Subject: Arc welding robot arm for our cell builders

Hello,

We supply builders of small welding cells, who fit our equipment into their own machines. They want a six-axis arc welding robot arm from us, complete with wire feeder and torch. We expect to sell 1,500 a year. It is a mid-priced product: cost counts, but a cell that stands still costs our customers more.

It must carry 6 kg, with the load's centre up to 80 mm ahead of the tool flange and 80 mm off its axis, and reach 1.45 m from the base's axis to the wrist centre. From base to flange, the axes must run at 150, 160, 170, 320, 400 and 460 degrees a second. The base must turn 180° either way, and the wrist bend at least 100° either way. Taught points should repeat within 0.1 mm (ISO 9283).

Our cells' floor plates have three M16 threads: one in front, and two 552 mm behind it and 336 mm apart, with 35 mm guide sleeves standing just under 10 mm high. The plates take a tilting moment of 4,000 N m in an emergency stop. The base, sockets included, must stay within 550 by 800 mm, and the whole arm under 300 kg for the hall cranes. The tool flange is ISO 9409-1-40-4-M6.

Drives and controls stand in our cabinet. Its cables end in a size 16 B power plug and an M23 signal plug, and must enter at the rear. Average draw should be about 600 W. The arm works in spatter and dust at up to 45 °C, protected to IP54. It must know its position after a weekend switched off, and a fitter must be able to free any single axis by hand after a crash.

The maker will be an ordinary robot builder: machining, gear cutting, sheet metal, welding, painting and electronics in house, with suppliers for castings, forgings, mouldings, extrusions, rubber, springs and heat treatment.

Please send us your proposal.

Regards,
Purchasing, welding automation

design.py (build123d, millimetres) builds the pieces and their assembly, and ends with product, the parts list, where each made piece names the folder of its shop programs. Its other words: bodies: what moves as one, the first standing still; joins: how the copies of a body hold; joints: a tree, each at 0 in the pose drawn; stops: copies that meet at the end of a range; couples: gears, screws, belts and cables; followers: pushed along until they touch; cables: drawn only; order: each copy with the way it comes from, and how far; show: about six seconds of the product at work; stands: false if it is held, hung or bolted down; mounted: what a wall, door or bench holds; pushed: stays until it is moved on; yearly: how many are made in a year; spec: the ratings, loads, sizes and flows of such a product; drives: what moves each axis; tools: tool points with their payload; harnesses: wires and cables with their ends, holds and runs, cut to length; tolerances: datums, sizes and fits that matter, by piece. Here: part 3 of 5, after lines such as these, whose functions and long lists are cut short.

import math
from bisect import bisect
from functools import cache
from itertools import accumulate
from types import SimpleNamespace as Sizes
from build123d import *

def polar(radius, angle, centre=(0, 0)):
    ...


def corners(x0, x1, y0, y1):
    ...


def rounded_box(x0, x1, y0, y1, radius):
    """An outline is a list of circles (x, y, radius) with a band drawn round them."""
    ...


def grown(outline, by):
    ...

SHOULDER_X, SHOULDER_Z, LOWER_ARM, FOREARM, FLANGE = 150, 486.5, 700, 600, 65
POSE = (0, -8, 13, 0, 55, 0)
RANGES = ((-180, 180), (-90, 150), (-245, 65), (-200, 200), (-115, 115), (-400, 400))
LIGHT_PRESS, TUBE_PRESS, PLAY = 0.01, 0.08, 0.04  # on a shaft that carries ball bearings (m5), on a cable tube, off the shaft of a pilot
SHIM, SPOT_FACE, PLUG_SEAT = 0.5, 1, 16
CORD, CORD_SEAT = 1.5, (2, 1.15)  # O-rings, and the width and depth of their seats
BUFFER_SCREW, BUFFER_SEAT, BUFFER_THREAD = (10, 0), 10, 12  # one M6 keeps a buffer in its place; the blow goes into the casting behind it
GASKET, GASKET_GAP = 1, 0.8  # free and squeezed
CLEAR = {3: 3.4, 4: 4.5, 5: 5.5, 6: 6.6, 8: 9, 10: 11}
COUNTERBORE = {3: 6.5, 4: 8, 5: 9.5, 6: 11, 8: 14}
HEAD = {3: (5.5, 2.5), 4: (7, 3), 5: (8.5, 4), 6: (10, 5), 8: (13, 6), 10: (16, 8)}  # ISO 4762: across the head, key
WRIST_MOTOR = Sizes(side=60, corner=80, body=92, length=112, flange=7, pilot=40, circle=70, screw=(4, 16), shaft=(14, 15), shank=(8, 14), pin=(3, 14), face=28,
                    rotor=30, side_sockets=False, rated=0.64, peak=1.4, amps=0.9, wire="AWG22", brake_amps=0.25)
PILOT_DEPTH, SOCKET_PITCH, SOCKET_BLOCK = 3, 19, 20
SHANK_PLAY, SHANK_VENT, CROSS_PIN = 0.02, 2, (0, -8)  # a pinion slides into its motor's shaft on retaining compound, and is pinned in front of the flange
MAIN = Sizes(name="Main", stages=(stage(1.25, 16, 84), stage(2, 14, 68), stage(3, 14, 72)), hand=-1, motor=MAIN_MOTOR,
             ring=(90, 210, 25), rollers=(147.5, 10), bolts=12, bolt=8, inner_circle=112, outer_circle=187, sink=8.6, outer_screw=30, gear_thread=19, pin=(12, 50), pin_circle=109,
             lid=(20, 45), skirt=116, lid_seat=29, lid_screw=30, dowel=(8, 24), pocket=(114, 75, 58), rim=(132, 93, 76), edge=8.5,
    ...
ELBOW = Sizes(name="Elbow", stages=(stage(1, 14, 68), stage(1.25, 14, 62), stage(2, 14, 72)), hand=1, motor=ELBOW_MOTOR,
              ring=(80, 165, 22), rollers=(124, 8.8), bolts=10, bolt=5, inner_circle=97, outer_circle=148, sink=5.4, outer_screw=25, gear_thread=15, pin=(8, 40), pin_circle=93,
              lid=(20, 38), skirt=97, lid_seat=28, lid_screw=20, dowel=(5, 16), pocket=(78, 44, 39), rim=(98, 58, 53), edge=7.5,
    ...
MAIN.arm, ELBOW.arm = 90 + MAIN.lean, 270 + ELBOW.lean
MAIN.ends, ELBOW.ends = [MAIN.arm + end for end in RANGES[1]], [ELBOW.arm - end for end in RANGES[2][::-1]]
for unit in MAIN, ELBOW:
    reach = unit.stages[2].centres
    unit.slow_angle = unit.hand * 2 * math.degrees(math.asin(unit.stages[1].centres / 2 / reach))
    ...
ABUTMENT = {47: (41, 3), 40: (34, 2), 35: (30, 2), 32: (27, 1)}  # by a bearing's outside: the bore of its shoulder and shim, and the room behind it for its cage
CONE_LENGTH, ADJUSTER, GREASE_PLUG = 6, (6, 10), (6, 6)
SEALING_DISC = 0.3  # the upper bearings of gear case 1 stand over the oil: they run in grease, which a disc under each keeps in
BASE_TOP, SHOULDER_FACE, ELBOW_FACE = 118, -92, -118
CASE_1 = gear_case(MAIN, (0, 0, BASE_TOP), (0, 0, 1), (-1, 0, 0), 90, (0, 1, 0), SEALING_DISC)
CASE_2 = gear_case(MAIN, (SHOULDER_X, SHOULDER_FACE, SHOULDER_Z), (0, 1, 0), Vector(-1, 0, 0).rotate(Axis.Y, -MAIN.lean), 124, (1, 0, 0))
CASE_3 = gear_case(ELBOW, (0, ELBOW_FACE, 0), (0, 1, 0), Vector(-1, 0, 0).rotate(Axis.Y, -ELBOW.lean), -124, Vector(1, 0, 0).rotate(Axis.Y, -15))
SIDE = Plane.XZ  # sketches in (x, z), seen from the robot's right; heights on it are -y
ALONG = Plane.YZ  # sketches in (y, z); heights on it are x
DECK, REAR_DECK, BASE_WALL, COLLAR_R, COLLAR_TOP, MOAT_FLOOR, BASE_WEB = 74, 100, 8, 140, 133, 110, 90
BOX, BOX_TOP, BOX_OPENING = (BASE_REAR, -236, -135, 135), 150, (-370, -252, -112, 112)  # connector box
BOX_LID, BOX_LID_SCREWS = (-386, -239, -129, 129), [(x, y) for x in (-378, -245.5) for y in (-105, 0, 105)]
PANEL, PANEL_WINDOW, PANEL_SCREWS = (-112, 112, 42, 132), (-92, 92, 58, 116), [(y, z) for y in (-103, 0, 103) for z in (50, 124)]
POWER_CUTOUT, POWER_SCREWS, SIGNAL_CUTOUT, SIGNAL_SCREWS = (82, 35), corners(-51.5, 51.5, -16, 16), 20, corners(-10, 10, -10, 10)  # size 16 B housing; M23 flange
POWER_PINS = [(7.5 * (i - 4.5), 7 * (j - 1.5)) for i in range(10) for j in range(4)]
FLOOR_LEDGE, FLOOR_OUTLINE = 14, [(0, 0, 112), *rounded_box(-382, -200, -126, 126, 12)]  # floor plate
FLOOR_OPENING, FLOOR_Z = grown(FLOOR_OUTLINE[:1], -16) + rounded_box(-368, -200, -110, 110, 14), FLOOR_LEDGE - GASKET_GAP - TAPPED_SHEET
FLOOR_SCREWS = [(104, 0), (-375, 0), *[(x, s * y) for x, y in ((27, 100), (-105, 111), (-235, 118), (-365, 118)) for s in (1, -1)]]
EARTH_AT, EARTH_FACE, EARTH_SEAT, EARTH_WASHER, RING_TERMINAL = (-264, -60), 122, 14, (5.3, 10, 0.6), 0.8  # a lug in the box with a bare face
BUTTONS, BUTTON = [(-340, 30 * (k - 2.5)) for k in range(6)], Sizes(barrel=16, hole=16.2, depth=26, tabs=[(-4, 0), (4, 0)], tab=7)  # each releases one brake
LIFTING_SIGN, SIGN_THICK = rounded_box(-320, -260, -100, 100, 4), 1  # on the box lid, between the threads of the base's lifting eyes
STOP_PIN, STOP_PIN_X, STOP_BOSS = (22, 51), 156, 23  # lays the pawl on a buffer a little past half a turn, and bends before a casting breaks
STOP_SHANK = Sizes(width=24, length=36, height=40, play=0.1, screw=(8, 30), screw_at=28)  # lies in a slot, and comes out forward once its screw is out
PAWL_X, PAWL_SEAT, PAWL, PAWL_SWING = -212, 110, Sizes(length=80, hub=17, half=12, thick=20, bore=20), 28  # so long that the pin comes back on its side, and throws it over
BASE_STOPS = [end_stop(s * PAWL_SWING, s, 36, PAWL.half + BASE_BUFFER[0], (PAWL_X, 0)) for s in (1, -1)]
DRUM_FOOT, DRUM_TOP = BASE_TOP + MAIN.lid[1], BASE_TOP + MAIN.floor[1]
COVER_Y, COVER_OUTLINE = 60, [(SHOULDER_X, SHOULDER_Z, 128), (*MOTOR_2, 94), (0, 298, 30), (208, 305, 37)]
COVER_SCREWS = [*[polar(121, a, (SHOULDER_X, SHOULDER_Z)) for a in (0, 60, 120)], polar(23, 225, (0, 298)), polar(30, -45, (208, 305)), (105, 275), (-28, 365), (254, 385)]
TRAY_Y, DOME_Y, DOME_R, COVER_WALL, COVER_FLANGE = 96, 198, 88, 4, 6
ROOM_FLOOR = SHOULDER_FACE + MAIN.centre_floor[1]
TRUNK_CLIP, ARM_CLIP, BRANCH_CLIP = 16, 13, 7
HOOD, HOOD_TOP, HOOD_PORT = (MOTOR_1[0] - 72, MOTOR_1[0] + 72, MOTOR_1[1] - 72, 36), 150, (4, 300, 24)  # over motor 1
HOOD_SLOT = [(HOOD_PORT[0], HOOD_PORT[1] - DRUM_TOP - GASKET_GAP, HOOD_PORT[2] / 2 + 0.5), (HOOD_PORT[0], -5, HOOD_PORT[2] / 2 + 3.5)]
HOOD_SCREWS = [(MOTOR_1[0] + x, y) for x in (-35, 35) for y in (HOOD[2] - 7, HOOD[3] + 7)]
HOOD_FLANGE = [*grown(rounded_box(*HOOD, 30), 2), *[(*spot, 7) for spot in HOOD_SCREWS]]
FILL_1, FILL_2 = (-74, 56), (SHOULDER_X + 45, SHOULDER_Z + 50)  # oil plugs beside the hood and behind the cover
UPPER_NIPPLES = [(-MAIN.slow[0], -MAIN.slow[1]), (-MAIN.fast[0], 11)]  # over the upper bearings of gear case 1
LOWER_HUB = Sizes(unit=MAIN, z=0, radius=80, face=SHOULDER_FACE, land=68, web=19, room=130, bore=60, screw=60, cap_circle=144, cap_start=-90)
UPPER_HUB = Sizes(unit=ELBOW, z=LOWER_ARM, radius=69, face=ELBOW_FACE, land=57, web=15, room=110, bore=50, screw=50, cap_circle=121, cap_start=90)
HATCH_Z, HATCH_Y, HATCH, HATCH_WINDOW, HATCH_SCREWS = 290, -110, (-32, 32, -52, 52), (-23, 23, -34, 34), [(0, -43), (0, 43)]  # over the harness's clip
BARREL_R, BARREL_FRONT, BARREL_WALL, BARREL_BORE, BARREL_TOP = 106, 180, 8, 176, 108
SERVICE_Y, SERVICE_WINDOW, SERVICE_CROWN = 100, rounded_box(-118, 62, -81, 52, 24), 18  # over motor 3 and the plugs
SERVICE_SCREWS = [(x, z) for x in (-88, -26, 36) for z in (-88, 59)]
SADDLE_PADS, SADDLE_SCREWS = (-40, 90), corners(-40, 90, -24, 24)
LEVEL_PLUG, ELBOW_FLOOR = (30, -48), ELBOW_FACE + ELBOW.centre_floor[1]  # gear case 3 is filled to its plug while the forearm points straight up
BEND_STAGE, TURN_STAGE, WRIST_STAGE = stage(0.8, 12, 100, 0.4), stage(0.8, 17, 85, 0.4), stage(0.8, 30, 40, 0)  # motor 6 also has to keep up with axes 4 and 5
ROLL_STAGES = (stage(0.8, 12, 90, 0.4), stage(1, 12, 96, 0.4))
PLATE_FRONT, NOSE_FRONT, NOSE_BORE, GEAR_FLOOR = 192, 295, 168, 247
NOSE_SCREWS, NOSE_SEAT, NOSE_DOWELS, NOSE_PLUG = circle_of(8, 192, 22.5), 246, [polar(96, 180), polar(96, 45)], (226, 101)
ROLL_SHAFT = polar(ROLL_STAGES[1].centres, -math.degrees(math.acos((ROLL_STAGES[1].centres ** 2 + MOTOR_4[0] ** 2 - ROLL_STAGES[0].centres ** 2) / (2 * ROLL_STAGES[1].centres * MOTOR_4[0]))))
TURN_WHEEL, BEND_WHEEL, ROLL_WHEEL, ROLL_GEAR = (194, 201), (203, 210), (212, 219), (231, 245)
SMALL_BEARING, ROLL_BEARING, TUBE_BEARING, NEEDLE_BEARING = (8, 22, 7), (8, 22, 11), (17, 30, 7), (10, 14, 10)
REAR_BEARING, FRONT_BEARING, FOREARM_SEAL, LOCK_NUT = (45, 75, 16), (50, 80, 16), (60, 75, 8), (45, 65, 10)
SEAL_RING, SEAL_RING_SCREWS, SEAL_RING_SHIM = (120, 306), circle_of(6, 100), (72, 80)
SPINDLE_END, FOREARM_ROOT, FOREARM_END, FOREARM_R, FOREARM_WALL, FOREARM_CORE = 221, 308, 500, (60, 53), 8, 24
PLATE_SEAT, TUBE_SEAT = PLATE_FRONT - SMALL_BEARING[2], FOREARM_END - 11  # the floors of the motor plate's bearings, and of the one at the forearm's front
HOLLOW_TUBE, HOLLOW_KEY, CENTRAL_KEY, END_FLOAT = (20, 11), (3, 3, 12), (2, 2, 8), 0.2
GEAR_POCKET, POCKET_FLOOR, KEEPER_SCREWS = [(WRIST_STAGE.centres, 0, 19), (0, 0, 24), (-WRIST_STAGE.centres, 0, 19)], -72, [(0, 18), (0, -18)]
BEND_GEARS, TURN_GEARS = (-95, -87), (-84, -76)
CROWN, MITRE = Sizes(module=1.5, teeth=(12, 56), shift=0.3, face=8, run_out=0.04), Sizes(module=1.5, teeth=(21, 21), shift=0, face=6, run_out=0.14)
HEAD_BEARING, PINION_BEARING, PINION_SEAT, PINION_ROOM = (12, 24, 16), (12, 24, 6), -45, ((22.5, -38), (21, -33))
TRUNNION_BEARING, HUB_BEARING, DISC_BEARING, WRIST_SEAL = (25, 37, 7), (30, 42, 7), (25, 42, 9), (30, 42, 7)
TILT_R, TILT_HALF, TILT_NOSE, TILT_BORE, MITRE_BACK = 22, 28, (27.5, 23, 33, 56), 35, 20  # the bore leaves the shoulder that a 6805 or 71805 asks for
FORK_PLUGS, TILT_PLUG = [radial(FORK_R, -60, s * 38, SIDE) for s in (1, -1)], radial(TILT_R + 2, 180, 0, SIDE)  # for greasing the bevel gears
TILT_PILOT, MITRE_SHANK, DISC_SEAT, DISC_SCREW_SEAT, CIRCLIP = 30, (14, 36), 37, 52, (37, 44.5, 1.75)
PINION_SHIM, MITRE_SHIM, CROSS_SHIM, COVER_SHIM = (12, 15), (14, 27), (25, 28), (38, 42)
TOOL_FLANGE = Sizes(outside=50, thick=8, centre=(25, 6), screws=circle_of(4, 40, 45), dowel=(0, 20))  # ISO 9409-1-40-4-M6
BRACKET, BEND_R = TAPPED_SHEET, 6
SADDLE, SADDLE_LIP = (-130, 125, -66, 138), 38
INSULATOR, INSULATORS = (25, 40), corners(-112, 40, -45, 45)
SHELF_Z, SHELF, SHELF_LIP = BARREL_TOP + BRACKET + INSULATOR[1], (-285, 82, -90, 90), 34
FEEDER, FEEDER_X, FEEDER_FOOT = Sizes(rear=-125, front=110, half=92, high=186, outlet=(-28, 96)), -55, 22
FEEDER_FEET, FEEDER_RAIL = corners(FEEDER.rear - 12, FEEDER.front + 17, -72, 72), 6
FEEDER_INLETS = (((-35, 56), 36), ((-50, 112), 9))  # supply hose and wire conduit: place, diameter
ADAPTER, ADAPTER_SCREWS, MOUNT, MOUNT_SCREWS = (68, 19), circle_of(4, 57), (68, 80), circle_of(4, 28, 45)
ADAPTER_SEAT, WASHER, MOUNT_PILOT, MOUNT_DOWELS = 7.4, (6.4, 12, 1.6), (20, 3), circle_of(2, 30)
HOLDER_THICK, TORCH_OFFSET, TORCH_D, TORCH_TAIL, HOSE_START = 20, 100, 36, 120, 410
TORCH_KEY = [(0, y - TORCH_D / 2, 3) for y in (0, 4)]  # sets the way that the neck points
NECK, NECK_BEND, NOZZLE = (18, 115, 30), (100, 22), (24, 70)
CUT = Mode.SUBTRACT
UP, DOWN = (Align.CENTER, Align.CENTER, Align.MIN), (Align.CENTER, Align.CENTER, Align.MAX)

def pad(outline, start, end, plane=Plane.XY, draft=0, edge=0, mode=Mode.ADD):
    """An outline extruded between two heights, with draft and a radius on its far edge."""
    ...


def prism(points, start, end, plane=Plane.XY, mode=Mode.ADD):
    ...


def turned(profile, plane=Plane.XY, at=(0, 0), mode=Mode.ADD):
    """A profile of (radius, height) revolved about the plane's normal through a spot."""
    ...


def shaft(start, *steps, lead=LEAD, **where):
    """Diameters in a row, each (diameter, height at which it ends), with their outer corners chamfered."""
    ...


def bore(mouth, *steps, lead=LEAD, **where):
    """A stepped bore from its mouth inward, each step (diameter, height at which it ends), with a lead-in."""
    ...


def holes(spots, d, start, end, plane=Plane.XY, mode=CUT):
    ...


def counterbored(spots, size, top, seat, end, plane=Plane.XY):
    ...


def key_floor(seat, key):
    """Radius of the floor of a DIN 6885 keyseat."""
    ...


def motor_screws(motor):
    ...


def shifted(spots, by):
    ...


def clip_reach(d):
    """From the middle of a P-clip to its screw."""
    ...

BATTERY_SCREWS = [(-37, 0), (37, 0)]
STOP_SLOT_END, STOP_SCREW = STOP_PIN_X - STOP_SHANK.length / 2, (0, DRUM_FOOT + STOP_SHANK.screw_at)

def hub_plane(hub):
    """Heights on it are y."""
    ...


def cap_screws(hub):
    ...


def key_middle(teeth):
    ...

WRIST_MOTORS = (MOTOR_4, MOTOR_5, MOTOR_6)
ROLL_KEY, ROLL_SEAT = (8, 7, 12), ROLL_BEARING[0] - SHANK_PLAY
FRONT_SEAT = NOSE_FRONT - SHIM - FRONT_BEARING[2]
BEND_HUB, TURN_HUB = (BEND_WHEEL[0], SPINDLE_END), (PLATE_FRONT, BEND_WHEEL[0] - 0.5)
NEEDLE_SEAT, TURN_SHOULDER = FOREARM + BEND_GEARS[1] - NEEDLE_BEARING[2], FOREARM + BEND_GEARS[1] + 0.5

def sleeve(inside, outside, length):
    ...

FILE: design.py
@cache
def make_outer_spacer():
    """Ground to length together with the disc spacer, so that the bearings keep the preload that they are sold with."""
    start = MITRE_BACK + TRUNNION_BEARING[2]
    with BuildPart() as ring:
        shaft(start, (TRUNNION_BEARING[1] - 0.1, DISC_SEAT - 2.5), (DISC_BEARING[1] - 0.1, DISC_SEAT), lead=0)
        holes([(0, 0)], TRUNNION_BEARING[1] - 3.5, start, DISC_SEAT)
    return ring.part


# ================================================================ gaskets of the covers
def gasket(outline, window, spots, gap=None):
    with BuildPart() as sheet:
        pad(outline, 0, GASKET)
        pad(window, 0, GASKET, mode=CUT)
        holes(spots, CLEAR[5], 0, GASKET)
        if gap:
            pad(gap, HOOD[1] + 5, HOOD[1] - 15, ALONG, mode=CUT)
    return sheet.part


@cache
def make_shoulder_gasket():
    return gasket(COVER_OUTLINE, grown(COVER_OUTLINE, -16), COVER_SCREWS)

@cache
def make_hood_gasket():
    return gasket(HOOD_FLANGE, grown(rounded_box(*HOOD, 30), -COVER_WALL), HOOD_SCREWS, rounded_box(HOOD_PORT[0] - HOOD_SLOT[1][2], HOOD_PORT[0] + HOOD_SLOT[1][2], -5, 5, 1))


@cache
def make_service_gasket():
    return gasket(grown(SERVICE_WINDOW, 14), SERVICE_WINDOW, SERVICE_SCREWS)


@cache
def make_shoulder_cap_gasket():
    return gasket([(0, 0, LOWER_HUB.radius - 2)], [(0, 0, LOWER_HUB.room / 2)], cap_screws(LOWER_HUB))


@cache
def make_elbow_cap_gasket():
    return gasket([(0, 0, UPPER_HUB.radius - 2)], [(0, 0, UPPER_HUB.room / 2 - 1)], cap_screws(UPPER_HUB))


@cache
def make_hatch_gasket():
    return gasket(grown(rounded_box(*HATCH, 14), -1), rounded_box(*HATCH_WINDOW, 10), HATCH_SCREWS)


@cache
def make_box_gasket():
    return gasket(rounded_box(*BOX_LID, 14), rounded_box(*BOX_OPENING, 10), BOX_LID_SCREWS)


@cache
def make_floor_gasket():
    return gasket(FLOOR_OUTLINE, FLOOR_OPENING, FLOOR_SCREWS)


@cache
def make_panel_gasket():
    return gasket(rounded_box(*PANEL, 6), rounded_box(*PANEL_WINDOW, 8), PANEL_SCREWS)


# ================================================================ feeder bracket and torch holder
def angle_plate(near, far, lip, start, end, plane):
    """A plate on z = 0 with a lip bent down at its far edge."""
    way = math.copysign(BRACKET, far - near)
    with BuildSketch(plane.offset(start)) as profile:
        Polygon((near, 0), (far - way, 0), (far - way, BRACKET - lip), (far, BRACKET - lip), (far, BRACKET), (near, BRACKET), align=None)
        for corner, radius in ((far - way, 0), BEND_R), ((far, BRACKET), BEND_R + BRACKET):
            fillet(profile.vertices().sort_by_distance(corner)[0], radius)
    extrude(profile.sketch, end - start, dir=plane.z_dir)


@cache
def make_feeder_saddle():
    with BuildPart() as saddle:
        angle_plate(*SADDLE[2:], SADDLE_LIP, *SADDLE[:2], ALONG)
        holes(SADDLE_SCREWS, CLEAR[8], 0, BRACKET)
        holes(INSULATORS, 5, 0, BRACKET)
    return saddle.part


@cache
def make_feeder_shelf():
    with BuildPart() as shelf:
        angle_plate(SHELF[1], SHELF[0], SHELF_LIP, *SHELF[2:], SIDE)
        holes(INSULATORS, CLEAR[5], 0, BRACKET)
        holes(shifted(FEEDER_FEET, (FEEDER_X, 0)), 5, 0, BRACKET)
    return shelf.part


@cache
def make_insulating_flange():
    """Keeps the welding current out of the wrist; its back fits ISO 9409-1-40-4-M6."""
    with BuildPart() as flange:
        shaft(-4, (TOOL_FLANGE.centre[0] - PLAY, 0), ADAPTER)
        holes(TOOL_FLANGE.screws, WASHER[1] + 1, ADAPTER[1], ADAPTER_SEAT)
        holes(TOOL_FLANGE.screws, CLEAR[6], 0, ADAPTER_SEAT)
        holes(ADAPTER_SCREWS, 5, 0, ADAPTER[1])
        holes([TOOL_FLANGE.dowel], 6, 0, ADAPTER[1])
        bore(ADAPTER[1], (MOUNT_PILOT[0], ADAPTER[1] - MOUNT_PILOT[1] - 1))
    return flange.part


HOLDER_OUTLINE = [(0, 0, 22), (0, TORCH_OFFSET, 26)]
HOLDER_LUG, HOLDER_SLIT, HOLDER_SCREW = (-13, 13, TORCH_OFFSET, TORCH_OFFSET + 38), 2, TORCH_OFFSET + 30


def holder_blank():
    with BuildPart() as holder:
        pad(HOLDER_OUTLINE, 0, HOLDER_THICK)
        pad(rounded_box(*HOLDER_LUG, 3), 0, HOLDER_THICK)
        fillet(holder.edges().filter_by(Axis.Z).filter_by_position(Axis.Y, TORCH_OFFSET + 20, TORCH_OFFSET + 25), 6)
    return holder.part


@cache
def make_torch_holder():
    with BuildPart() as holder:
        add(holder_blank())
        holes([(0, TORCH_OFFSET)], TORCH_D, 0, HOLDER_THICK)
        prism(corners(-HOLDER_SLIT / 2, HOLDER_SLIT / 2, *HOLDER_LUG[2:]), 0, HOLDER_THICK, mode=CUT)
        counterbored(MOUNT_SCREWS, 5, HOLDER_THICK, HOLDER_THICK - 8, 0)
        holes(MOUNT_DOWELS, 5, 0, HOLDER_THICK)
        pad(TORCH_KEY, 0, HOLDER_THICK, Plane((0, TORCH_OFFSET)), mode=CUT)
        holes([(HOLDER_SCREW, HOLDER_THICK / 2)], CLEAR[5], 0, HOLDER_LUG[1], ALONG)
        holes([(HOLDER_SCREW, HOLDER_THICK / 2)], 5, HOLDER_LUG[0], 0, ALONG)
    return holder.part


# ================================================================ bought parts
@cache
def make_screw(size, length):
    across, key = HEAD[size]
    with BuildPart() as screw:
        shaft(-length, (size, 0), (across, size), lead=0)
        with BuildSketch(Plane.XY.offset(size)):
            RegularPolygon(key / 2, 6, major_radius=False)
        extrude(amount=-0.55 * size, mode=CUT)
    return screw.part


@cache
def make_dowel(d, length):
    with BuildPart() as pin:
        shaft(0, (d, length))
    return pin.part


@cache
def make_spring_pin(d, length):
    """ISO 8752, as it sits in its hole."""
    with BuildPart() as pin:
        shaft(0, (d, length))
        holes([(0, 0)], 0.6 * d, 0, length)
        prism(corners(-0.25, 0.25, 0, d), 0, length, mode=CUT)
    return pin.part


@cache
def make_set_screw(size, length):
    with BuildPart() as screw:
        shaft(-length, (size, 0))
        with BuildSketch():
            RegularPolygon(size / 4, 6, major_radius=False)
        extrude(amount=-0.4 * size, mode=CUT)
    return screw.part


@cache
def make_grease_nipple():
    with BuildPart() as nipple:
        turned([(0, 3), (1.25, 3), (1.25, -5.5), (2.4, -5.5), (3, -4.9), (3, 3), (2.45, 4.4), (2.45, 5.8), (3.25, 6.8), (3.25, 7.9), (1.6, 10.5), (1, 10.5), (1, 10), (0, 10)])
        with BuildSketch():
            RegularPolygon(3.5, 6, major_radius=False, rotation=30)
        extrude(amount=3)
        with Locations((0, 0, 9.6)):
            Sphere(0.9)
    return nipple.part


@cache
def make_release_button():
    with BuildPart() as button:
        shaft(-BUTTON.depth, (BUTTON.barrel - 2, -15), (BUTTON.barrel, 0), (BUTTON.barrel + 3, 2), lead=0)
        turned(corners(6, 6.3, 1, 2), mode=CUT)
        with Locations(*[(*spot, -BUTTON.depth) for spot in BUTTON.tabs]):
            Box(0.5, 2.8, BUTTON.tab, align=DOWN)
    return button.part


@cache
def make_button_nut():
    with BuildPart() as nut:
        with BuildSketch():
            RegularPolygon(BUTTON.barrel / 2 + 1.5, 6, major_radius=False)
            Circle(BUTTON.barrel / 2, mode=CUT)
        extrude(amount=-3)
    return nut.part


@cache
def make_lifting_sign():
    with BuildPart() as sign:
        pad(LIFTING_SIGN, 0, SIGN_THICK)
    return sign.part


@cache
def make_diamond_pin(d, length):
    """Its lower half is relieved, so that it bears along y only."""
    with BuildPart() as pin:
        shaft(0, (d - PLAY / 2, length / 2), (d + LIGHT_PRESS, length))
        for side in 1, -1:
            prism([(0, -0.75 * d), (side * 0.35 * d, 0), (0, 0.75 * d), (side * d, d), (side * d, -d)][::-side], 0, length / 2, mode=CUT)
    return pin.part


@cache
def make_key(width, height, length):
    with BuildPart() as key:
        pad([(0, s * (length - width) / 2, width / 2) for s in (1, -1)], 0, height, ALONG)
    return key.part


@cache
def make_inner_ring(inside, outside, width):
    return sleeve(inside, inside + 0.32 * (outside - inside), width)


@cache
def make_outer_ring(inside, outside, width):
    """With the cage and its balls or rollers."""
    with BuildPart() as ring:
        add(sleeve(inside + 0.32 * (outside - inside) + 0.4, outside, width))
        for face in 0, width - 0.3:
            holes([(0, 0)], inside + 0.7 * (outside - inside), face, face + 0.3)
    return ring.part


@cache
def make_sleeve(inside, outside, length):
    return sleeve(inside, outside, length)


def make_roller_outer_ring(unit):
    (_, outside, width), pitch, half = unit.ring, unit.rollers[0] / 2 + 0.25, unit.rollers[1] * 0.707
    with BuildPart() as ring:
        turned([(pitch, 0), (outside / 2, 0), (outside / 2, width), (pitch, width), (pitch, width / 2 + half), (pitch + half, width / 2), (pitch, width / 2 - half)])
        counterbored(unit.outer_bolts, unit.bolt, 0, unit.sink, width)
    return ring.part


def make_roller_inner_ring(unit):
    (inside, _, width), pitch, half = unit.ring, unit.rollers[0] / 2, unit.rollers[1] * 0.707
    with BuildPart() as ring:
        turned([(inside / 2, 1), (inside / 2 + 1, 0), (pitch - 0.25, 0), (pitch - 0.25, width / 2 - half), (pitch, width / 2 - half), (pitch + half, width / 2), (pitch, width / 2 + half),
                (pitch - 0.25, width / 2 + half), (pitch - 0.25, width), (inside / 2 + 1, width), (inside / 2, width - 1)])
        holes(unit.inner_bolts, CLEAR[unit.bolt], 0, width)
        holes([unit.pin_at], unit.pin[0], 0, width)
    return ring.part


@cache
def make_seal(inside, outside, width):
    """DIN 3760 A; the air side is z = 0."""
    r, h = inside / 2, (outside - inside) / 2
    section = [(0.93, 0), (1, 0.1), (1, 0.9), (0.93, 1), (0.72, 1), (0.72, 0.28), (0.3, 0.28), (0.36, 0.88), (0.23, 0.95), (0, 0.72), (0.17, 0.28), (0.17, 0)]
    with BuildPart() as seal:
        turned([(r + a * h, b * width) for a, b in section])
    return seal.part


def rotor_steps(motor, gap):
    """Shaft, magnet drum, brake disc and resolver rotor, from the flange rearward."""
    d, body = motor.shaft[0] + gap / 5, motor.body
    return [(d, 0.16 * body - gap), (motor.rotor + 2 * gap, 0.66 * body + gap), (d, 0.8 * body - gap), (1.1 * motor.rotor + 2 * gap, 0.85 * body + gap), (d, body + 3 - gap), (22 + 2 * gap, body + 11 + gap)]


def motor_sockets(motor):
    """The mouths of the power and the resolver socket, and the way their plugs come out."""
    if motor.side_sockets:
        return [(motor.side / 4 + 4, s * SOCKET_PITCH / 2, motor.length - 10) for s in (1, -1)], (1, 0, 0)
    return [(6, s * SOCKET_PITCH / 2, motor.length + 3) for s in (1, -1)], (0, 0, 1)


def make_motor_case(motor):
    half, mouth = motor.side / 2, motor_sockets(motor)[0][0]
    with BuildPart() as case:
        with BuildSketch():
            Rectangle(motor.side, motor.side)
            Circle(motor.corner / 2, mode=Mode.INTERSECT)
        extrude(amount=motor.body)
        for x, y in motor_screws(motor):
            pad([(x, y, COUNTERBORE[motor.screw[0]] / 2 + 1), (2 * x, 2 * y, half / 2)], motor.flange, motor.body, mode=CUT)
        shaft(-PILOT_DEPTH, (motor.pilot - PLAY, 1))
        shaft(motor.body - 1, (max(half, 44), motor.length), lead=1)
        if motor.side_sockets:
            prism(corners(0, mouth[0], -SOCKET_BLOCK, SOCKET_BLOCK), motor.body, motor.length - 2)
        else:
            prism(corners(-1, 13, -SOCKET_BLOCK, SOCKET_BLOCK), motor.body, mouth[2])
        bore(-PILOT_DEPTH, *rotor_steps(motor, 0.5), lead=0)
        holes(motor_screws(motor), CLEAR[motor.screw[0]], 0, motor.flange)
    return case.part


def make_motor_rotor(motor):
    with BuildPart() as rotor:
        shaft(-motor.shaft[1], *rotor_steps(motor, 0), lead=0)
        bore(-motor.shaft[1], (motor.shank[0], motor.shank[1] - motor.shaft[1] + 1))
        holes([CROSS_PIN], motor.pin[0], -motor.shaft[0], motor.shaft[0], ALONG)
    return rotor.part


@cache
def make_sealing_disc(inside, outside, _):
    """Clamped under a bearing's inner ring, dished past its cage, and with its edge just off the outer ring."""
    hub, rim, dish = inside / 2 + 0.2 * (outside - inside), outside / 2 - 0.8, 0.8
    with BuildPart() as disc:
        turned([(inside / 2 + PLAY, 0), (hub, 0), (hub + dish, -dish), (rim, -dish), (rim, SEALING_DISC - 0.05), (rim - SEALING_DISC, SEALING_DISC - 0.05),
                (rim - SEALING_DISC, SEALING_DISC - dish), (hub + dish, SEALING_DISC - dish), (hub, SEALING_DISC), (inside / 2 + PLAY, SEALING_DISC)])
    return disc.part


@cache
def make_hood_grommet():
    """Plugs into the housing; the hood's slot slides down over it."""
    with BuildPart() as grommet:
        pad(HOOD_SLOT, HOOD[1] + 2, HOOD[1] - 6, ALONG)
        split(bisect_by=Plane.XY.offset(-GASKET_GAP))
        holes([HOOD_SLOT[0][:2]], HOOD_PORT[2], HOOD[1], HOOD[1] + 20, ALONG, Mode.ADD)
        holes([HOOD_SLOT[0][:2]], 16, HOOD[1] - 3, HOOD[1] + 20, ALONG)
        holes([HOOD_SLOT[0][:2]], BRANCH_CLIP, HOOD[1] - 6, HOOD[1], ALONG)
    return grommet.part


@cache
def make_shim(inside, outside):
    return sleeve(inside + 0.1, outside - 0.1, SHIM)


@cache
def make_o_ring(inside):
    with BuildPart() as ring:
        Torus((inside + CORD) / 2, CORD / 2)
    return ring.part


@cache
def make_buffer(length, width, height):
    """Its back is x = 0."""
    with BuildPart() as block:
        pad(rounded_box(0, length, -width / 2, width / 2, 3), 0, height)
        counterbored([BUFFER_SCREW], 6, height, BUFFER_SEAT, 0)
    return block.part


@cache
def make_circlip():
    with BuildPart() as ring:
        add(sleeve(*CIRCLIP))
        prism(corners(0, 30, -4, 4), 0, CIRCLIP[2], mode=CUT)
    return ring.part


@cache
def make_oil_plug():
    with BuildPart() as plug:
        shaft(-8, (10, 0), (14, 3))
        with BuildSketch(Plane.XY.offset(3)):
            RegularPolygon(2.5, 6, major_radius=False)
        extrude(amount=-5, mode=CUT)
    return plug.part


@cache
def make_lock_nut():
    with BuildPart() as nut:
        add(sleeve(*LOCK_NUT))
        with PolarLocations(LOCK_NUT[1] / 2, 4):
            Box(5, 6, LOCK_NUT[2], align=UP, mode=CUT)
    return nut.part


@cache
def make_standoff(size, length, stud, flats=None):
    """Hexagonal, with a stud below and a thread above."""
    with BuildPart() as post:
        with BuildSketch():
            RegularPolygon((flats or {3: 5.5, 5: 8}[size]) / 2, 6, major_radius=False)
        extrude(amount=length)
        Cylinder(size / 2, stud, align=DOWN)
        holes([(0, 0)], size, length, length - min(10, length - 3))
    return post.part


@cache
def make_clip(d):
    """A lined P-clip on z = 0: the harness runs along x, and the screw stands on +y."""
    with BuildPart() as clip:
        holes([(0, d / 2 + 2)], d + 4, -6, 6, ALONG, Mode.ADD)
        prism(corners(-6, 6, 0, clip_reach(d) + 6), 0, 2)
        holes([(0, d / 2 + 2)], d, -6, 6, ALONG)
        holes([(0, clip_reach(d))], CLEAR[5], 0, 2)
    return clip.part


@cache
def make_battery():
    with BuildPart() as pack:
        pad(rounded_box(-31, 31, -18, 18, 5), 0, 35, edge=4)
        pad(rounded_box(-42, 42, -7, 7, 3), 0, 3)
        holes(BATTERY_SCREWS, CLEAR[3], 0, 3)
    return pack.part


@cache
def make_power_socket():
    """z = 0 is the outside of the plate; the contacts' tails are at +z."""
    with BuildPart() as socket:
        pad(rounded_box(-57, 57, -22, 22, 4), 0, -5)
        pad(rounded_box(-46.5, 46.5, -21.5, 21.5, 5), 0, -29)
        pad(rounded_box(-40, 40, -17, 17, 2), 0, 12)
        pad(rounded_box(-43, 43, -18, 18, 3), -29, -14, mode=CUT)
        holes(POWER_PINS, 2.5, -14, -24, mode=Mode.ADD)
        holes(POWER_SCREWS, CLEAR[4], 0, -5)
        holes([(x, -18) for x in (-22, 22)], 6, 21, 26, SIDE, Mode.ADD)
        holes([(x, -18) for x in (-22, 22)], 6, -21, -26, SIDE, Mode.ADD)
    return socket.part


@cache
def make_signal_socket():
    with BuildPart() as socket:
        pad(rounded_box(-13.5, 13.5, -13.5, 13.5, 3), 0, -3)
        shaft(-22, (22, -1), (SIGNAL_CUTOUT - 0.5, 12))
        bore(-22, (18, -8))
        holes(SIGNAL_SCREWS, CLEAR[3], 0, -3)
    return socket.part


FEEDER_TOP = FEEDER_FOOT + FEEDER.high
FEEDER_SIDE = [(FEEDER.rear + 20, FEEDER_FOOT + 20, 20), (FEEDER.front - 20, FEEDER_FOOT + 20, 20), (FEEDER.front - 36, FEEDER_TOP - 44, 36), (-10, FEEDER_TOP - 80, 80), (FEEDER.rear + 70, FEEDER_TOP - 74, 70)]
FEEDER_DOOR = [(FEEDER.rear + 50, FEEDER_FOOT + 50, 36), (FEEDER.front - 76, FEEDER_FOOT + 50, 36), (FEEDER.front - 76, FEEDER_TOP - 34, 36), (FEEDER.rear + 80, FEEDER_TOP - 63, 66)]
FEEDER_DIMPLES = [(-62, 168), (-36, 190), (-6, 178)]
FEEDER_PANEL = [(-58, FEEDER_FOOT + 44, 10), (74, FEEDER_FOOT + 44, 10), (74, FEEDER_TOP - 54, 10), (-46, FEEDER_TOP - 46, 22)]


def feeder_dimples():
    holes(FEEDER_DIMPLES, 14, FEEDER.half - 2, FEEDER.half + 7, SIDE)


@cache
def make_feeder_drive():
    """The black part: the drive, its door with the catch, and the front with the torch's central connector and kink guard."""
    with BuildPart() as drive:
        prism(corners(-40, FEEDER.front, -FEEDER.half, 40), 70, 130)
        prism(corners(40, FEEDER.front, -FEEDER.half, -40), 70, 130, mode=CUT)
        pad(FEEDER_DOOR, 44, FEEDER.half + 6, SIDE, edge=24)
        pad([(-5, 92, 13), (-5, 108, 13)], FEEDER.half + 1, FEEDER.half + 7, SIDE, mode=CUT)
        feeder_dimples()
        pad(FEEDER_PANEL, FEEDER.front - 12, FEEDER.front + 8, ALONG, edge=4)
        turned([(0, FEEDER.front), (29, FEEDER.front), (29, FEEDER.front + 40), (25, FEEDER.front + 46), (24, FEEDER.front + 190), (17, HOSE_START), (0, HOSE_START)], ALONG, FEEDER.outlet)
        for spot in (-48, 138), (28, FEEDER.outlet[1]), (56, FEEDER.outlet[1]):
            shaft(FEEDER.front, (16, FEEDER.front + 24), plane=ALONG, at=spot, lead=2)
    return drive.part


@cache
def make_feeder_case():
    with BuildPart() as case:
        pad(FEEDER_SIDE, 40, FEEDER.half, SIDE, edge=16)
        pad(FEEDER_SIDE, 40, -FEEDER.half, SIDE, edge=6)
        prism([(-40, FEEDER_TOP + 1), (FEEDER.half + 1, FEEDER_TOP - 30), (FEEDER.half + 1, FEEDER_TOP + 1)], FEEDER.rear, FEEDER.front, ALONG, CUT)
        for ends in FEEDER_FEET[:2], FEEDER_FEET[2:]:
            pad([(*spot, 9) for spot in ends], 0, FEEDER_RAIL)
            pad([(0.7 * x, y, 8) for x, y in ends], 0, FEEDER_FOOT + 6)
        holes(FEEDER_FEET, CLEAR[5], 0, FEEDER_RAIL)
        for spot, d in FEEDER_INLETS:
            shaft(FEEDER.rear - 20, (d + 10, FEEDER.rear + 10), plane=ALONG, at=spot, lead=2)
        add(make_feeder_drive(), mode=CUT)
        feeder_dimples()
    return case.part


@cache
def make_collision_mount():
    with BuildPart() as mount:
        shaft(0, (MOUNT[0], 6), (46, 18), (MOUNT[0] - 4, 54), (54, 60), (58, 66), (44, MOUNT[1]), lead=1)
        counterbored(ADAPTER_SCREWS, 5, MOUNT[1], 6, 0)
        holes(MOUNT_SCREWS, 5, MOUNT[1], MOUNT[1] - 10)
        holes(MOUNT_DOWELS, 5, MOUNT[1], MOUNT[1] - 8)
        shaft(-MOUNT_PILOT[1], (MOUNT_PILOT[0] - PLAY, 1))
        holes([TOOL_FLANGE.dowel], 6, 0, 5)
    return mount.part


@cache
def make_torch_body():
    with BuildPart() as body:
        turned([(0, -TORCH_TAIL), (16, -TORCH_TAIL), (21, -45), (21, 0), (TORCH_D / 2, 0), (TORCH_D / 2, 45), (14, 55), (0, 55)])
        pad(grown(TORCH_KEY, -PLAY / 2), 0, HOLDER_THICK - 2)
    return body.part


NECK_END = Pos(0, -NECK_BEND[0], NECK[1]) * Rot(NECK_BEND[1], 0, 0) * Pos(0, NECK_BEND[0], NECK[2])


@cache
def make_torch_neck():
    with BuildPart() as neck:
        holes([(0, 0)], NECK[0], 55, NECK[1], mode=Mode.ADD)
        with BuildSketch(Plane.XY.offset(NECK[1])):
            Circle(NECK[0] / 2)
        revolve(axis=Axis((0, -NECK_BEND[0], NECK[1]), (1, 0, 0)), revolution_arc=NECK_BEND[1])
        holes([(0, 0)], NECK[0], -NECK[2], 0, Plane(NECK_END), Mode.ADD)
    return neck.part


@cache
def make_gas_nozzle():
    """With the contact tip inside it."""
    r, length = NOZZLE[0] / 2, NOZZLE[1]
    with BuildPart() as nozzle:
        turned([(0, 0), (r, 0), (r, length - 22), (r - 3, length), (r - 4.5, length), (r - 2, length - 22), (r - 2, 25), (4, 25), (3, length), (0, length)])
    return nozzle.part


# ================================================================ where the pieces go, in the order of assembly
BASE = Rot(0, 0, -90)
AXIS_1 = BASE * Rot(0, 0, POSE[0])
AXIS_2 = AXIS_1 * Pos(SHOULDER_X, 0, SHOULDER_Z) * Rot(0, POSE[1], 0)
AXIS_3 = AXIS_2 * Pos(0, 0, LOWER_ARM) * Rot(0, POSE[2], 0)
AXIS_4 = AXIS_3 * Rot(POSE[3], 0, 0)
WRIST = AXIS_4 * Pos(FOREARM, 0, 0)
AXIS_5 = WRIST * Rot(0, POSE[4], 0)
AXIS_6 = AXIS_5 * Rot(POSE[5], 0, 0) * ALONG.location
FLIP = Rot(180, 0, 0)

PLACES, BODIES, JOINS, JOINTS, COUPLES = {}, {"base": []}, [], [], []


def point(frame, *spot):
    return list((frame * Pos(*spot)).position)


def way(frame, *direction):
    return list((frame * Pos(*direction)).position - frame.position)


def on(frame, spots, height=0, turn=Location()):
    return [frame * Pos(*spot, height) * turn for spot in spots]


def fit(piece, body, places, joined=None, how="press"):
    """Places copies of a piece on a body, and gives their names."""
    names = []
    for place in places if isinstance(places, list) else [places]:
        PLACES.setdefault(piece, []).append(place)
        names.append(f"{piece}-{len(PLACES[piece])}")
    BODIES.setdefault(body, []).extend(names)
    JOINS.extend([name, joined, how] for name in names if joined)
    return names


def put(copies, frame, travel):
    """A step of the order: the copies come along the frame's z, from above or, with a negative travel, from below."""
    return [{"put": copies, "from": way(frame, 0, 0, math.copysign(1, travel)), "travel": abs(travel)}]


def group(name, steps, frame, travel):
    return [{"group": name, "steps": steps}, *put([f"@{name}"], frame, travel)]


def screws(size, length, body, frame, spots, height, side=1, deep=2, lock="thread lock"):
    """Cap screws of class 12.9 with their heads on that side of the frame's z. Their thread lock also seals the threads that open into an oil room."""
    return put(fit(f"Screw M{size}x{length}, {lock}", body, on(frame, spots, height, Rot(90 - 90 * side, 0, 0))), frame, side * (length + deep))


def dowels(sizes, housing, frame, spots, face):
    """A round and a diamond pin, pressed half way into the housing's face."""
    (x0, y0), (x1, y1), size, low = *spots, "{}x{}".format(*sizes), face - sizes[1] / 2
    pins = fit(f"Dowel {size}", housing[0], frame * Pos(x0, y0, low), housing[1])
    pins += fit(f"Diamond pin {size}", housing[0], frame * Pos(x1, y1, low) * Rot(0, 0, math.degrees(math.atan2(y1 - y0, x1 - x0))), housing[1])
    return put(pins, frame, -sizes[1] / 2 - 7)


BEARINGS = {"32005": MAIN.slow_bearing, "30203": MAIN.fast_bearing, "30202": ELBOW.slow_bearing, "6201": ELBOW.fast_bearing, "608": SMALL_BEARING, "30/8": ROLL_BEARING,
            "6903": TUBE_BEARING, "7009": REAR_BEARING, "7010": FRONT_BEARING, "6901": PINION_BEARING, "5901": HEAD_BEARING, "6805": TRUNNION_BEARING, "6806": HUB_BEARING,
            "71805": TRUNNION_BEARING, "71905": DISC_BEARING}
TAPERED = [BEARINGS[number] for number in ("32005", "30203", "30202")]


def ring_name(number, ring):
    return f"Bearing {number.replace('/', '.')} {ring} ring"


def bearing(sizes, place, housing, journal, travel, number=None, how="press"):
    """Housing and journal are (body, copy). Without a number, it is the first bearing of those sizes."""
    number = number or next(number for number, known in BEARINGS.items() if known == sizes)
    return put(fit(ring_name(number, "outer"), housing[0], place, housing[1]) + fit(ring_name(number, "inner"), journal[0], place, journal[1], how), place, travel)


def parted_bearing(sizes, place, housing, journal, side, depth):
    """The steps on the shaft and in the housing for a bearing on that end of its shaft. A taper roller bearing parts into cone and cup; a ball bearing goes onto the shaft whole."""
    whole = bearing(sizes, place, housing, journal, side * 20)
    cup, cone = whole[0]["put"]
    return (put([cone], place, side * 20), put([cup], place, -side * depth)) if sizes in TAPERED else (whole, [])


def shim(inside, outside, body, place, travel):
    return put(fit(f"Shim {inside}x{outside}", body, place), place, travel)


def screwed_in(piece, body, place, travel=15):
    return put(fit(piece, body, place), place, travel)


def buffers(kind, body, places, travel=40):
    return put(fit(f"{kind} stop buffer", body, places), places[0], travel) + put(fit("Screw M6x20, thread lock", body, [place * Pos(*BUFFER_SCREW, BUFFER_SEAT) for place in places]), places[0], travel)


def coming(piece):
    """The name that the next copy of a piece will have."""
    return f"{piece}-{len(PLACES.get(piece, [])) + 1}"


def meshed(place, teeth, mate, mate_teeth):
    """The place, turned about its own z until its teeth lie in the mate's gaps."""
    bearing_of = lambda a, b: math.degrees(math.atan2(*point(a.inverse() * b, 0, 0, 50)[1::-1]))
    sense = -1 if Vector(way(place, 0, 0, 1)).dot(Vector(way(mate, 0, 0, 1))) < -0.5 else 1
    return place * Rot(0, 0, bearing_of(place, mate) - (180 - sense * bearing_of(mate, place) * mate_teeth) % 360 / teeth)


def hinge(name, carrier, body, place, **more):
    JOINTS.append({"name": name, "type": "hinge", "on": carrier, "moves": body, "at": point(place, 0, 0, 0), "axis": way(place, 0, 0, 1), **more})


def geared(body, carrier, place, drive, ratio, between):
    hinge(body, carrier, body, place)
    COUPLES.append({"follows": body, "drive": drive, "ratio": ratio, "between": between})


LINKS = ("base", "turning housing", "lower arm", "elbow housing", "forearm", "tilt housing", "tool disc")
LEFTWARD = Rot(-90, 0, 0)
for k, place in enumerate((AXIS_1 * Pos(0, 0, BASE_TOP), AXIS_2 * LEFTWARD, AXIS_3 * LEFTWARD, AXIS_4 * ALONG.location * Pos(0, 0, FRONT_SEAT), AXIS_5 * LEFTWARD, AXIS_6 * Pos(0, 0, DISC_SEAT))):
    hinge(f"axis {k + 1}", LINKS[k], LINKS[k + 1], place, range=[end - POSE[k] for end in RANGES[k]])


def servo(n, kind, motor, carrier, place, turned_to, drive, ratio, wheel_copy):
    """A motor with its pinion, pushed into mesh and screwed down. The shaft's end lies in a vee while the pin goes in, so that no force passes the motor's bearings."""
    body, rotor, pinion = f"motor {n} rotor", coming(f"{kind} motor rotor"), "Short pinion" if n == 6 else f"{kind} pinion"
    geared(body, carrier, turned_to, drive, ratio, [coming(pinion), wheel_copy])
    steps = [{"put": fit(f"{kind} motor", carrier, place) + fit(f"{kind} motor rotor", body, turned_to)}, *put(fit(pinion, body, turned_to, rotor, "glue"), place, -25)]
    across = turned_to * ALONG.location * Pos(*CROSS_PIN, -motor.pin[1] / 2)
    steps += put(fit("Spring pin {}x{}".format(*motor.pin), body, across, rotor), across, motor.pin[1] + 4)
    steps += put(fit(f"O-ring {motor.pilot}x{CORD}", carrier, place * Pos(0, 0, -CORD_SEAT[1] / 2)), place, -50)
    return group(f"motor {n}", steps, place, 50) + screws(*motor.screw, carrier, place, motor_screws(motor), motor.flange)


def gear_unit(n, case, link, housing, output_body, output):
    """All that goes into a gear case. link is its housing's frame; output is the place of the output gear."""
    unit, frame, body, kind = case.unit, link * case.plane.location, housing[0], case.unit.name
    first, middle, last = unit.stages
    slow = meshed(frame * Pos(*unit.slow), last.pinion[1], output, last.wheel[1])
    fast = meshed(frame * Pos(*unit.fast), middle.pinion[1], slow, middle.wheel[1])
    motor = link * case.motor_plane.location
    lid_piece = "Shoulder gear lid" if n == 2 else f"{kind} gear lid"
    lid, gear, fast_wheel_copy = coming(lid_piece), coming(f"{kind} output gear"), coming(f"{kind} fast wheel")
    geared(f"slow shaft {n}", body, slow * Pos(0, 0, unit.middle[0]), f"axis {n}", last.ratio if n != 2 else -last.ratio, [coming(f"{kind} slow shaft"), gear])
    geared(f"fast shaft {n}", body, fast * Pos(0, 0, unit.middle[0]), f"slow shaft {n}", -middle.ratio, [coming(f"{kind} fast shaft"), coming(f"{kind} slow wheel")])
    tube = fit(f"{kind} cable tube", body, frame, housing[1])
    steps = group(f"cable tube {n}", [{"put": tube}, *put(fit(f"{kind} cable liner", body, frame, tube[0]), frame, 180)], frame, -110)
    on_lid = [{"put": fit(lid_piece, body, frame)}]
    # Each shaft stands on the press's anvil while its bearings go on. The wheels overhang these, so the shafts are meshed from the side, in a nest with the output gear.
    in_nest = [{"put": fit(f"{kind} output gear", output_body, output, coming(f"{kind} bearing inner ring"))}]
    in_nest += put(fit(f"{kind} tube seal", output_body, output * Pos(0, 0, unit.output[1] - unit.tube_seal[2]), gear), frame, 12)
    shafts = []
    for speed, place, mate, seat, key, teeth, rings, span in (("fast", fast, slow, unit.fast_seat, unit.fast_key, unit.first, unit.fast_bearing, unit.fast_span),
                                                              ("slow", slow, frame, unit.slow_seat, unit.slow_key, unit.middle, unit.slow_bearing, unit.slow_span)):
        journal = (f"{speed} shaft {n}", coming(f"{kind} {speed} shaft"))
        on_shaft = [{"put": fit(f"{kind} {speed} shaft", journal[0], place)}]
        on_shaft += put(fit("Key {}x{}x{}".format(*key), journal[0], place * Pos(key_floor(seat, key), 0, key_middle(teeth))), place * ALONG.location, 12)
        on_shaft += put(fit(f"{kind} {speed} wheel", journal[0], place, journal[1]), place, 60)
        if case.disc:
            on_shaft += put(fit("Sealing disc {}x{}".format(*rings), journal[0], place * Pos(0, 0, span[1])), place, 20)
        floor_cone, floor_cup = parted_bearing(rings, place * Pos(0, 0, span[1] + case.disc), housing, journal, 1, 100)
        lid_cone, lid_cup = parted_bearing(rings, place * Pos(0, 0, span[0] - rings[2]), (body, lid), journal, -1, 20)
        steps[:0] = floor_cup
        on_lid += shim(ABUTMENT[rings[1]][0], rings[1], body, place * Pos(0, 0, span[0] - rings[2] - SHIM), 20) + lid_cup
        shafts[:0] = group(journal[0], on_shaft + floor_cone + lid_cone, Plane(place.position, z_dir=place.position - mate.position).location, 70)
    on_lid += put(fit(f"{kind} hub seal", body, frame * Pos(0, 0, unit.ring[2] + 1), lid), frame, -40)
    on_lid += put(fit(f"{kind} bearing outer ring", body, frame) + fit(f"{kind} bearing inner ring", output_body, output), frame, -30)
    on_lid += screws(unit.bolt, unit.outer_screw, body, frame, unit.outer_bolts, unit.sink, -1)
    in_nest += shafts + group(f"gear lid {n}", on_lid, frame, -40)
    in_nest += put(fit("Spring pin {}x{}".format(*unit.pin), output_body, output * Pos(*unit.pin_at, -unit.pin_end), gear), frame, -unit.pin[1])
    steps += dowels(unit.dowel, housing, frame, unit.dowels, unit.lid[1])
    steps += group(f"output {n}", in_nest, frame, -120)
    steps += screws(unit.bolt, unit.lid_screw, body, frame, unit.screws, unit.lid_seat, -1)
    steps += screwed_in("Set screw M{}x{}".format(*ADJUSTER), body, frame * unit.adjuster.offset(ADJUSTER[1]).location)
    steps += screwed_in("Grease nipple", body, frame * unit.nipple.location) + screwed_in("Oil plug", body, frame * Pos(*polar(*unit.plug), unit.lid[0] + SPOT_FACE) * FLIP, 12)
    if n > 1:
        steps += buffers(kind, body, [frame * stop.offset(unit.lid[0]).location * FLIP for stop in unit.stops])
    return steps + servo(n, kind, unit.motor, body, motor, meshed(motor, first.pinion[1], fast, first.wheel[1]), f"fast shaft {n}", -first.ratio, fast_wheel_copy)


def sealed(name, body, face, side):
    """Lays a gasket on that side of a joint face, and gives the place of its cover."""
    ORDER.extend(put(fit(f"{name} gasket", body, face * Pos(0, 0, (side * GASKET_GAP - GASKET) / 2)), face, side * 20))
    return face * Pos(0, 0, side * GASKET_GAP)


def clip(d, body, place, length):
    return put(fit(f"Harness clip {d}", body, place), place, 25) + screws(5, length, body, place, [(0, clip_reach(d))], 2)


def earth_point(body, face):
    """The screw draws a ring terminal onto a toothed washer, which bites into the bare face."""
    return put(fit("Toothed washer", body, face), face, 15) + screws(5, 10, body, face, [(0, 0)], EARTH_WASHER[2] + RING_TERMINAL, lock="dry")

# ---------------------------------------------------------------- base, turning housing and lower arm
ORDER = [{"put": fit("Base", "base", BASE)}]
PAWL_PLACE = BASE * Pos(PAWL_X, 0, PAWL_SEAT)
hinge("stop pawl", "base", "stop pawl", PAWL_PLACE, range=[-PAWL_SWING, PAWL_SWING])
ORDER += buffers("Base", "base", [BASE * stop.offset(REAR_DECK).location for stop in BASE_STOPS])
ORDER += put(fit("Stop pawl", "stop pawl", PAWL_PLACE), BASE, 30) + put(fit("Pawl pivot", "base", PAWL_PLACE, "Base-1"), BASE, 50)

HOUSING = ("turning housing", "Turning housing-1")
steps = [{"put": fit("Turning housing", HOUSING[0], AXIS_1)}]
steps += gear_unit(1, CASE_1, AXIS_1, HOUSING, "base", BASE * Pos(0, 0, BASE_TOP))
steps += gear_unit(2, CASE_2, AXIS_1, HOUSING, "lower arm", AXIS_2 * hub_plane(LOWER_HUB).offset(SHOULDER_FACE).location)
for place in on(AXIS_1, UPPER_NIPPLES, DRUM_TOP):
    steps += screwed_in("Grease nipple", HOUSING[0], place)
for place in AXIS_1 * Pos(*FILL_1, DRUM_TOP), AXIS_1 * SIDE.location * Pos(*FILL_2, SPOT_FACE - ROOM_FLOOR) * FLIP:
    steps += screwed_in("Oil plug", HOUSING[0], place)
ORDER += group("gearbox 1 and 2", steps, BASE, 80)
ORDER += screws(MAIN.bolt, 70, "base", BASE, MAIN.inner_bolts, BASE_WEB - 1, -1)
ORDER += put(fit("Stop pin", HOUSING[0], AXIS_1 * Pos(STOP_PIN_X, 0, DRUM_FOOT)), AXIS_1 * ALONG.location, 90)
ORDER += screws(*STOP_SHANK.screw, HOUSING[0], AXIS_1 * ALONG.location, [STOP_SCREW], STOP_PIN_X, deep=50)


def hub_screws(hub):
    return screws(hub.unit.bolt, hub.screw, "lower arm", AXIS_2 * hub_plane(hub).location, hub.unit.inner_bolts, hub.face - hub.web, -1)


ORDER += put(fit("Lower arm", "lower arm", AXIS_2), AXIS_2 * LEFTWARD, -60) + hub_screws(LOWER_HUB)

# ---------------------------------------------------------------- the wrist's gears, from the tool disc back to the motors
NOSE, TUBE, FORK = AXIS_3 * ALONG.location, AXIS_4 * ALONG.location, WRIST * ALONG.location
RIGHT = AXIS_5 * SIDE.location
TILT_GEAR = RIGHT * FLIP * Pos(0, 0, WRIST_STAGE.centres)
CROSS = meshed(RIGHT, MITRE.teeth[0], AXIS_6, MITRE.teeth[1])
CROSS_GEAR = CROSS * Pos(0, 0, WRIST_STAGE.centres)
BEND_PINION, TURN_PINION = (meshed(FORK * Pos(s * WRIST_STAGE.centres, 0) * FLIP, CROWN.teeth[0], crown, CROWN.teeth[1]) for s, crown in ((1, TILT_GEAR), (-1, CROSS_GEAR)))
HOLLOW = CENTRAL = meshed(TUBE, WRIST_STAGE.pinion[1], BEND_PINION, WRIST_STAGE.wheel[1])
ROLL = meshed(NOSE * Pos(*ROLL_SHAFT), ROLL_STAGES[1].pinion[1], TUBE, ROLL_STAGES[1].wheel[1])
CROWN_RATIO = CROWN.teeth[1] / CROWN.teeth[0]
geared("roll shaft", "elbow housing", ROLL * Pos(0, 0, ROLL_WHEEL[0]), "axis 4", -ROLL_STAGES[1].ratio, ["Roll shaft-1", "Roll gear-1"])
geared("bend pinion", "forearm", BEND_PINION * Pos(0, 0, -PINION_SEAT), "axis 5", -CROWN_RATIO, ["Secondary shaft-1", "Tilt gear-1"])
geared("hollow shaft", "forearm", HOLLOW * Pos(0, 0, FOREARM_ROOT), "bend pinion", WRIST_STAGE.ratio, ["Bend gear-1", "Secondary wheel-1"])
geared("cross shaft", "forearm", CROSS_GEAR, "axis 6", -1, ["Mitre gear-2", "Mitre gear-1"])
geared("turn pinion", "forearm", TURN_PINION * Pos(0, 0, -PINION_SEAT), "cross shaft", -CROWN_RATIO, ["Secondary shaft-2", "Cross gear-1"])
geared("central shaft", "forearm", CENTRAL * Pos(0, 0, FOREARM_ROOT), "turn pinion", WRIST_STAGE.ratio, ["Turn gear-1", "Secondary wheel-2"])

# ---------------------------------------------------------------- forearm with the drives of axes 4 to 6
ROLL_CASE, SPINDLE, PLATE = ("elbow housing", "Roll housing-1"), ("forearm", "Forearm tube-1"), ("elbow housing", "Motor plate-1")
ROLL_JOURNAL, HOLLOW_JOURNAL = ("roll shaft", "Roll shaft-1"), ("hollow shaft", "Hollow shaft-1")


def rear_key(key, seat, body, frame, middle):
    return [{"put": fit("Key {}x{}x{}".format(*key), body, frame * Pos(key_floor(seat, key), 0, middle)), "path": [way(frame, key[1] - 0.2, 0, 0), way(frame, 0, 0, -60)]}]


drive = [{"put": fit("Roll housing", "elbow housing", NOSE)}]
drive += bearing(REAR_BEARING, TUBE * Pos(0, 0, GEAR_FLOOR), ROLL_CASE, SPINDLE, 55)
drive += put(fit("Spindle spacer", "forearm", TUBE * Pos(0, 0, GEAR_FLOOR + REAR_BEARING[2])), NOSE, 40)
drive += put(fit("Housing spacer", "elbow housing", NOSE * Pos(0, 0, GEAR_FLOOR + REAR_BEARING[2])), NOSE, 40)
drive += bearing(FRONT_BEARING, TUBE * Pos(0, 0, FRONT_SEAT), ROLL_CASE, SPINDLE, 25)
drive += shim(*SEAL_RING_SHIM, "elbow housing", NOSE * Pos(0, 0, NOSE_FRONT - SHIM), 10)  # chosen so that the seal ring clamps the outer ring
drive += put(fit("Seal ring", "elbow housing", NOSE), NOSE, 15) + screws(5, 16, "elbow housing", NOSE, SEAL_RING_SCREWS, NOSE_FRONT + 5)
drive += put(fit("Forearm seal", "elbow housing", NOSE * Pos(0, 0, SEAL_RING[1]) * FLIP, "Seal ring-1"), NOSE, 15)
drive += put(fit("Forearm tube", "forearm", TUBE), NOSE, 100)
drive += bearing(ROLL_BEARING, ROLL * Pos(0, 0, GEAR_FLOOR), ROLL_CASE, ROLL_JOURNAL, -70, how="glue")
drive += rear_key(ROLL_KEY, REAR_BEARING[0], "forearm", TUBE, key_middle(ROLL_GEAR) + 2)
drive += put(fit("Roll gear", "forearm", TUBE), NOSE, -60) + put(fit("Lock nut", "forearm", TUBE * Pos(0, 0, SPINDLE_END)), NOSE, -45)
drive += group("roll shaft", [{"put": fit("Roll shaft", "roll shaft", ROLL)}, *put(fit("Roll wheel", "roll shaft", ROLL, "Roll shaft-1"), NOSE, -50),
                              *bearing(SMALL_BEARING, ROLL * Pos(0, 0, PLATE_SEAT), PLATE, ROLL_JOURNAL, -12)], NOSE, -70)
# Each long shaft is backed at its front end while its rear bearing and wheel are pressed on.
drive += group("hollow shaft", [{"put": fit("Hollow shaft", "hollow shaft", HOLLOW)}, *bearing(TUBE_BEARING, HOLLOW * Pos(0, 0, TUBE_SEAT), SPINDLE, HOLLOW_JOURNAL, 20),
                                *put(fit("Bend gear", "hollow shaft", HOLLOW * Pos(0, 0, FOREARM), "Hollow shaft-1"), NOSE, 20),
                                *put(fit("Needle bearing", "hollow shaft", HOLLOW * Pos(0, 0, NEEDLE_SEAT), "Bend gear-1"), NOSE, 15)], NOSE, 310)
drive += bearing(TUBE_BEARING, HOLLOW * Pos(0, 0, SPINDLE_END), SPINDLE, HOLLOW_JOURNAL, -45)
drive += rear_key(HOLLOW_KEY, TUBE_BEARING[0], "hollow shaft", HOLLOW, key_middle(BEND_HUB)) + put(fit("Bend wheel", "hollow shaft", HOLLOW, "Hollow shaft-1"), NOSE, -35)
drive += group("central shaft", [{"put": fit("Central shaft", "central shaft", CENTRAL)},
                                 *put(fit("Turn gear", "central shaft", CENTRAL * Pos(0, 0, FOREARM), "Central shaft-1"), NOSE, 20)], NOSE, 340)
drive += rear_key(CENTRAL_KEY, SMALL_BEARING[0], "central shaft", CENTRAL, key_middle(TURN_HUB)) + put(fit("Turn wheel", "central shaft", CENTRAL, "Central shaft-1"), NOSE, -25)
drive += dowels(ELBOW.dowel, ROLL_CASE, NOSE, NOSE_DOWELS, PLATE_FRONT)
drive += group("motor plate", [{"put": fit("Motor plate", "elbow housing", NOSE)},
                               *bearing(SMALL_BEARING, CENTRAL * Pos(0, 0, PLATE_SEAT), PLATE, ("central shaft", "Central shaft-1"), 12)], NOSE, -20)
for n, mate, pair, follows, wheel_copy in ((4, ROLL, ROLL_STAGES[0], "roll shaft", "Roll wheel-1"), (5, HOLLOW, BEND_STAGE, "hollow shaft", "Bend wheel-1"), (6, CENTRAL, TURN_STAGE, "central shaft", "Turn wheel-1")):
    place = NOSE * Pos(*WRIST_MOTORS[n - 4], BARREL_FRONT - 3) * FLIP
    drive += servo(n, "Wrist", WRIST_MOTOR, "elbow housing", place, meshed(place, pair.pinion[1], mate, pair.wheel[1]), follows, pair.ratio, wheel_copy)
drive += screwed_in("Oil plug", "elbow housing", NOSE * SIDE.location * Pos(0, NOSE_PLUG[0], -NOSE_PLUG[1]) * FLIP)

# ---------------------------------------------------------------- upper arm
steps = [{"put": fit("Elbow housing", "elbow housing", AXIS_3)}]
steps += gear_unit(3, CASE_3, AXIS_3, ("elbow housing", "Elbow housing-1"), "lower arm", AXIS_2 * hub_plane(UPPER_HUB).offset(ELBOW_FACE).location)
ELBOW_SEATS = AXIS_3 * SIDE.offset(SPOT_FACE - ELBOW_FLOOR).location
steps += screwed_in("Oil plug", "elbow housing", ELBOW_SEATS * Pos(*LEVEL_PLUG) * FLIP, 160)
steps += group("forearm", drive, NOSE, 130) + screws(5, 80, "elbow housing", NOSE, NOSE_SCREWS, NOSE_SEAT)
ORDER += group("upper arm", steps, AXIS_3 * LEFTWARD, 60) + hub_screws(UPPER_HUB)

# ---------------------------------------------------------------- wrist
FORK_CASE, TILT, DISC, CROSS_JOURNAL = ("forearm", "Wrist fork-1"), ("tilt housing", "Tilt housing-1"), ("tool disc", "Tool disc-1"), ("cross shaft", "Cross gear-1")
hand = [{"put": fit("Tilt housing", TILT[0], AXIS_5)}]
hand += put(fit("Mitre gear", DISC[0], AXIS_6, DISC[1]), AXIS_6, 50)
hand += shim(*MITRE_SHIM, DISC[0], AXIS_6 * Pos(0, 0, MITRE_BACK - SHIM), 40) + bearing(TRUNNION_BEARING, AXIS_6 * Pos(0, 0, MITRE_BACK), TILT, DISC, 40, "71805")
hand += put(fit("Disc spacer", DISC[0], AXIS_6 * Pos(0, 0, MITRE_BACK + TRUNNION_BEARING[2])), AXIS_6, 35) + put(fit("Outer spacer", TILT[0], AXIS_6), AXIS_6, 35)
hand += bearing(DISC_BEARING, AXIS_6 * Pos(0, 0, DISC_SEAT), TILT, DISC, 25) + shim(*COVER_SHIM, TILT[0], AXIS_6 * Pos(0, 0, DISC_SEAT + DISC_BEARING[2]), 15)
hand += put(fit("Circlip", TILT[0], AXIS_6 * Pos(0, 0, DISC_SEAT + DISC_BEARING[2] + SHIM), TILT[1], "snap"), AXIS_6, 15)
hand += screwed_in("Grease plug", TILT[0], AXIS_5 * TILT_PLUG.location)
hand += put(fit("Wrist seal", TILT[0], AXIS_6 * Pos(0, 0, TILT_NOSE[3]) * FLIP, TILT[1]), AXIS_6, 12)
hand += put(fit("Tool disc", DISC[0], AXIS_6), AXIS_6, 45) + screws(6, 25, DISC[0], AXIS_6, [(0, 0)], DISC_SCREW_SEAT)

# Each secondary shaft stands on its head while its bearings and its wheel go on; the keeper, caught between these, makes a pair of them.
pinions = []
for body, place in ("bend pinion", BEND_PINION), ("turn pinion", TURN_PINION):
    journal = (body, coming("Secondary shaft"))
    pinions.append([{"put": fit("Secondary shaft", body, place)}, *shim(*PINION_SHIM, body, place * Pos(0, 0, -PINION_SEAT - SHIM), 60),
                    *bearing(HEAD_BEARING, place * Pos(0, 0, -PINION_SEAT), FORK_CASE, journal, 60),
                    *put(fit("Pinion spacer", "forearm", place * Pos(0, 0, HEAD_BEARING[2] - PINION_SEAT)), place, 55),
                    *bearing(PINION_BEARING, place * Pos(0, 0, -POCKET_FLOOR - PINION_BEARING[2]), FORK_CASE, journal, 40)])
steps = pinions[0] + put(fit("Bearing keeper", "forearm", FORK * Pos(0, 0, POCKET_FLOOR - 2)), FORK, -35)
steps += put(fit("Secondary wheel", "bend pinion", BEND_PINION * Pos(0, 0, -BEND_GEARS[0] - TURN_GEARS[1]), "Secondary shaft-1"), FORK, -35)
steps += group("turn pinion", pinions[1], FORK, 35)
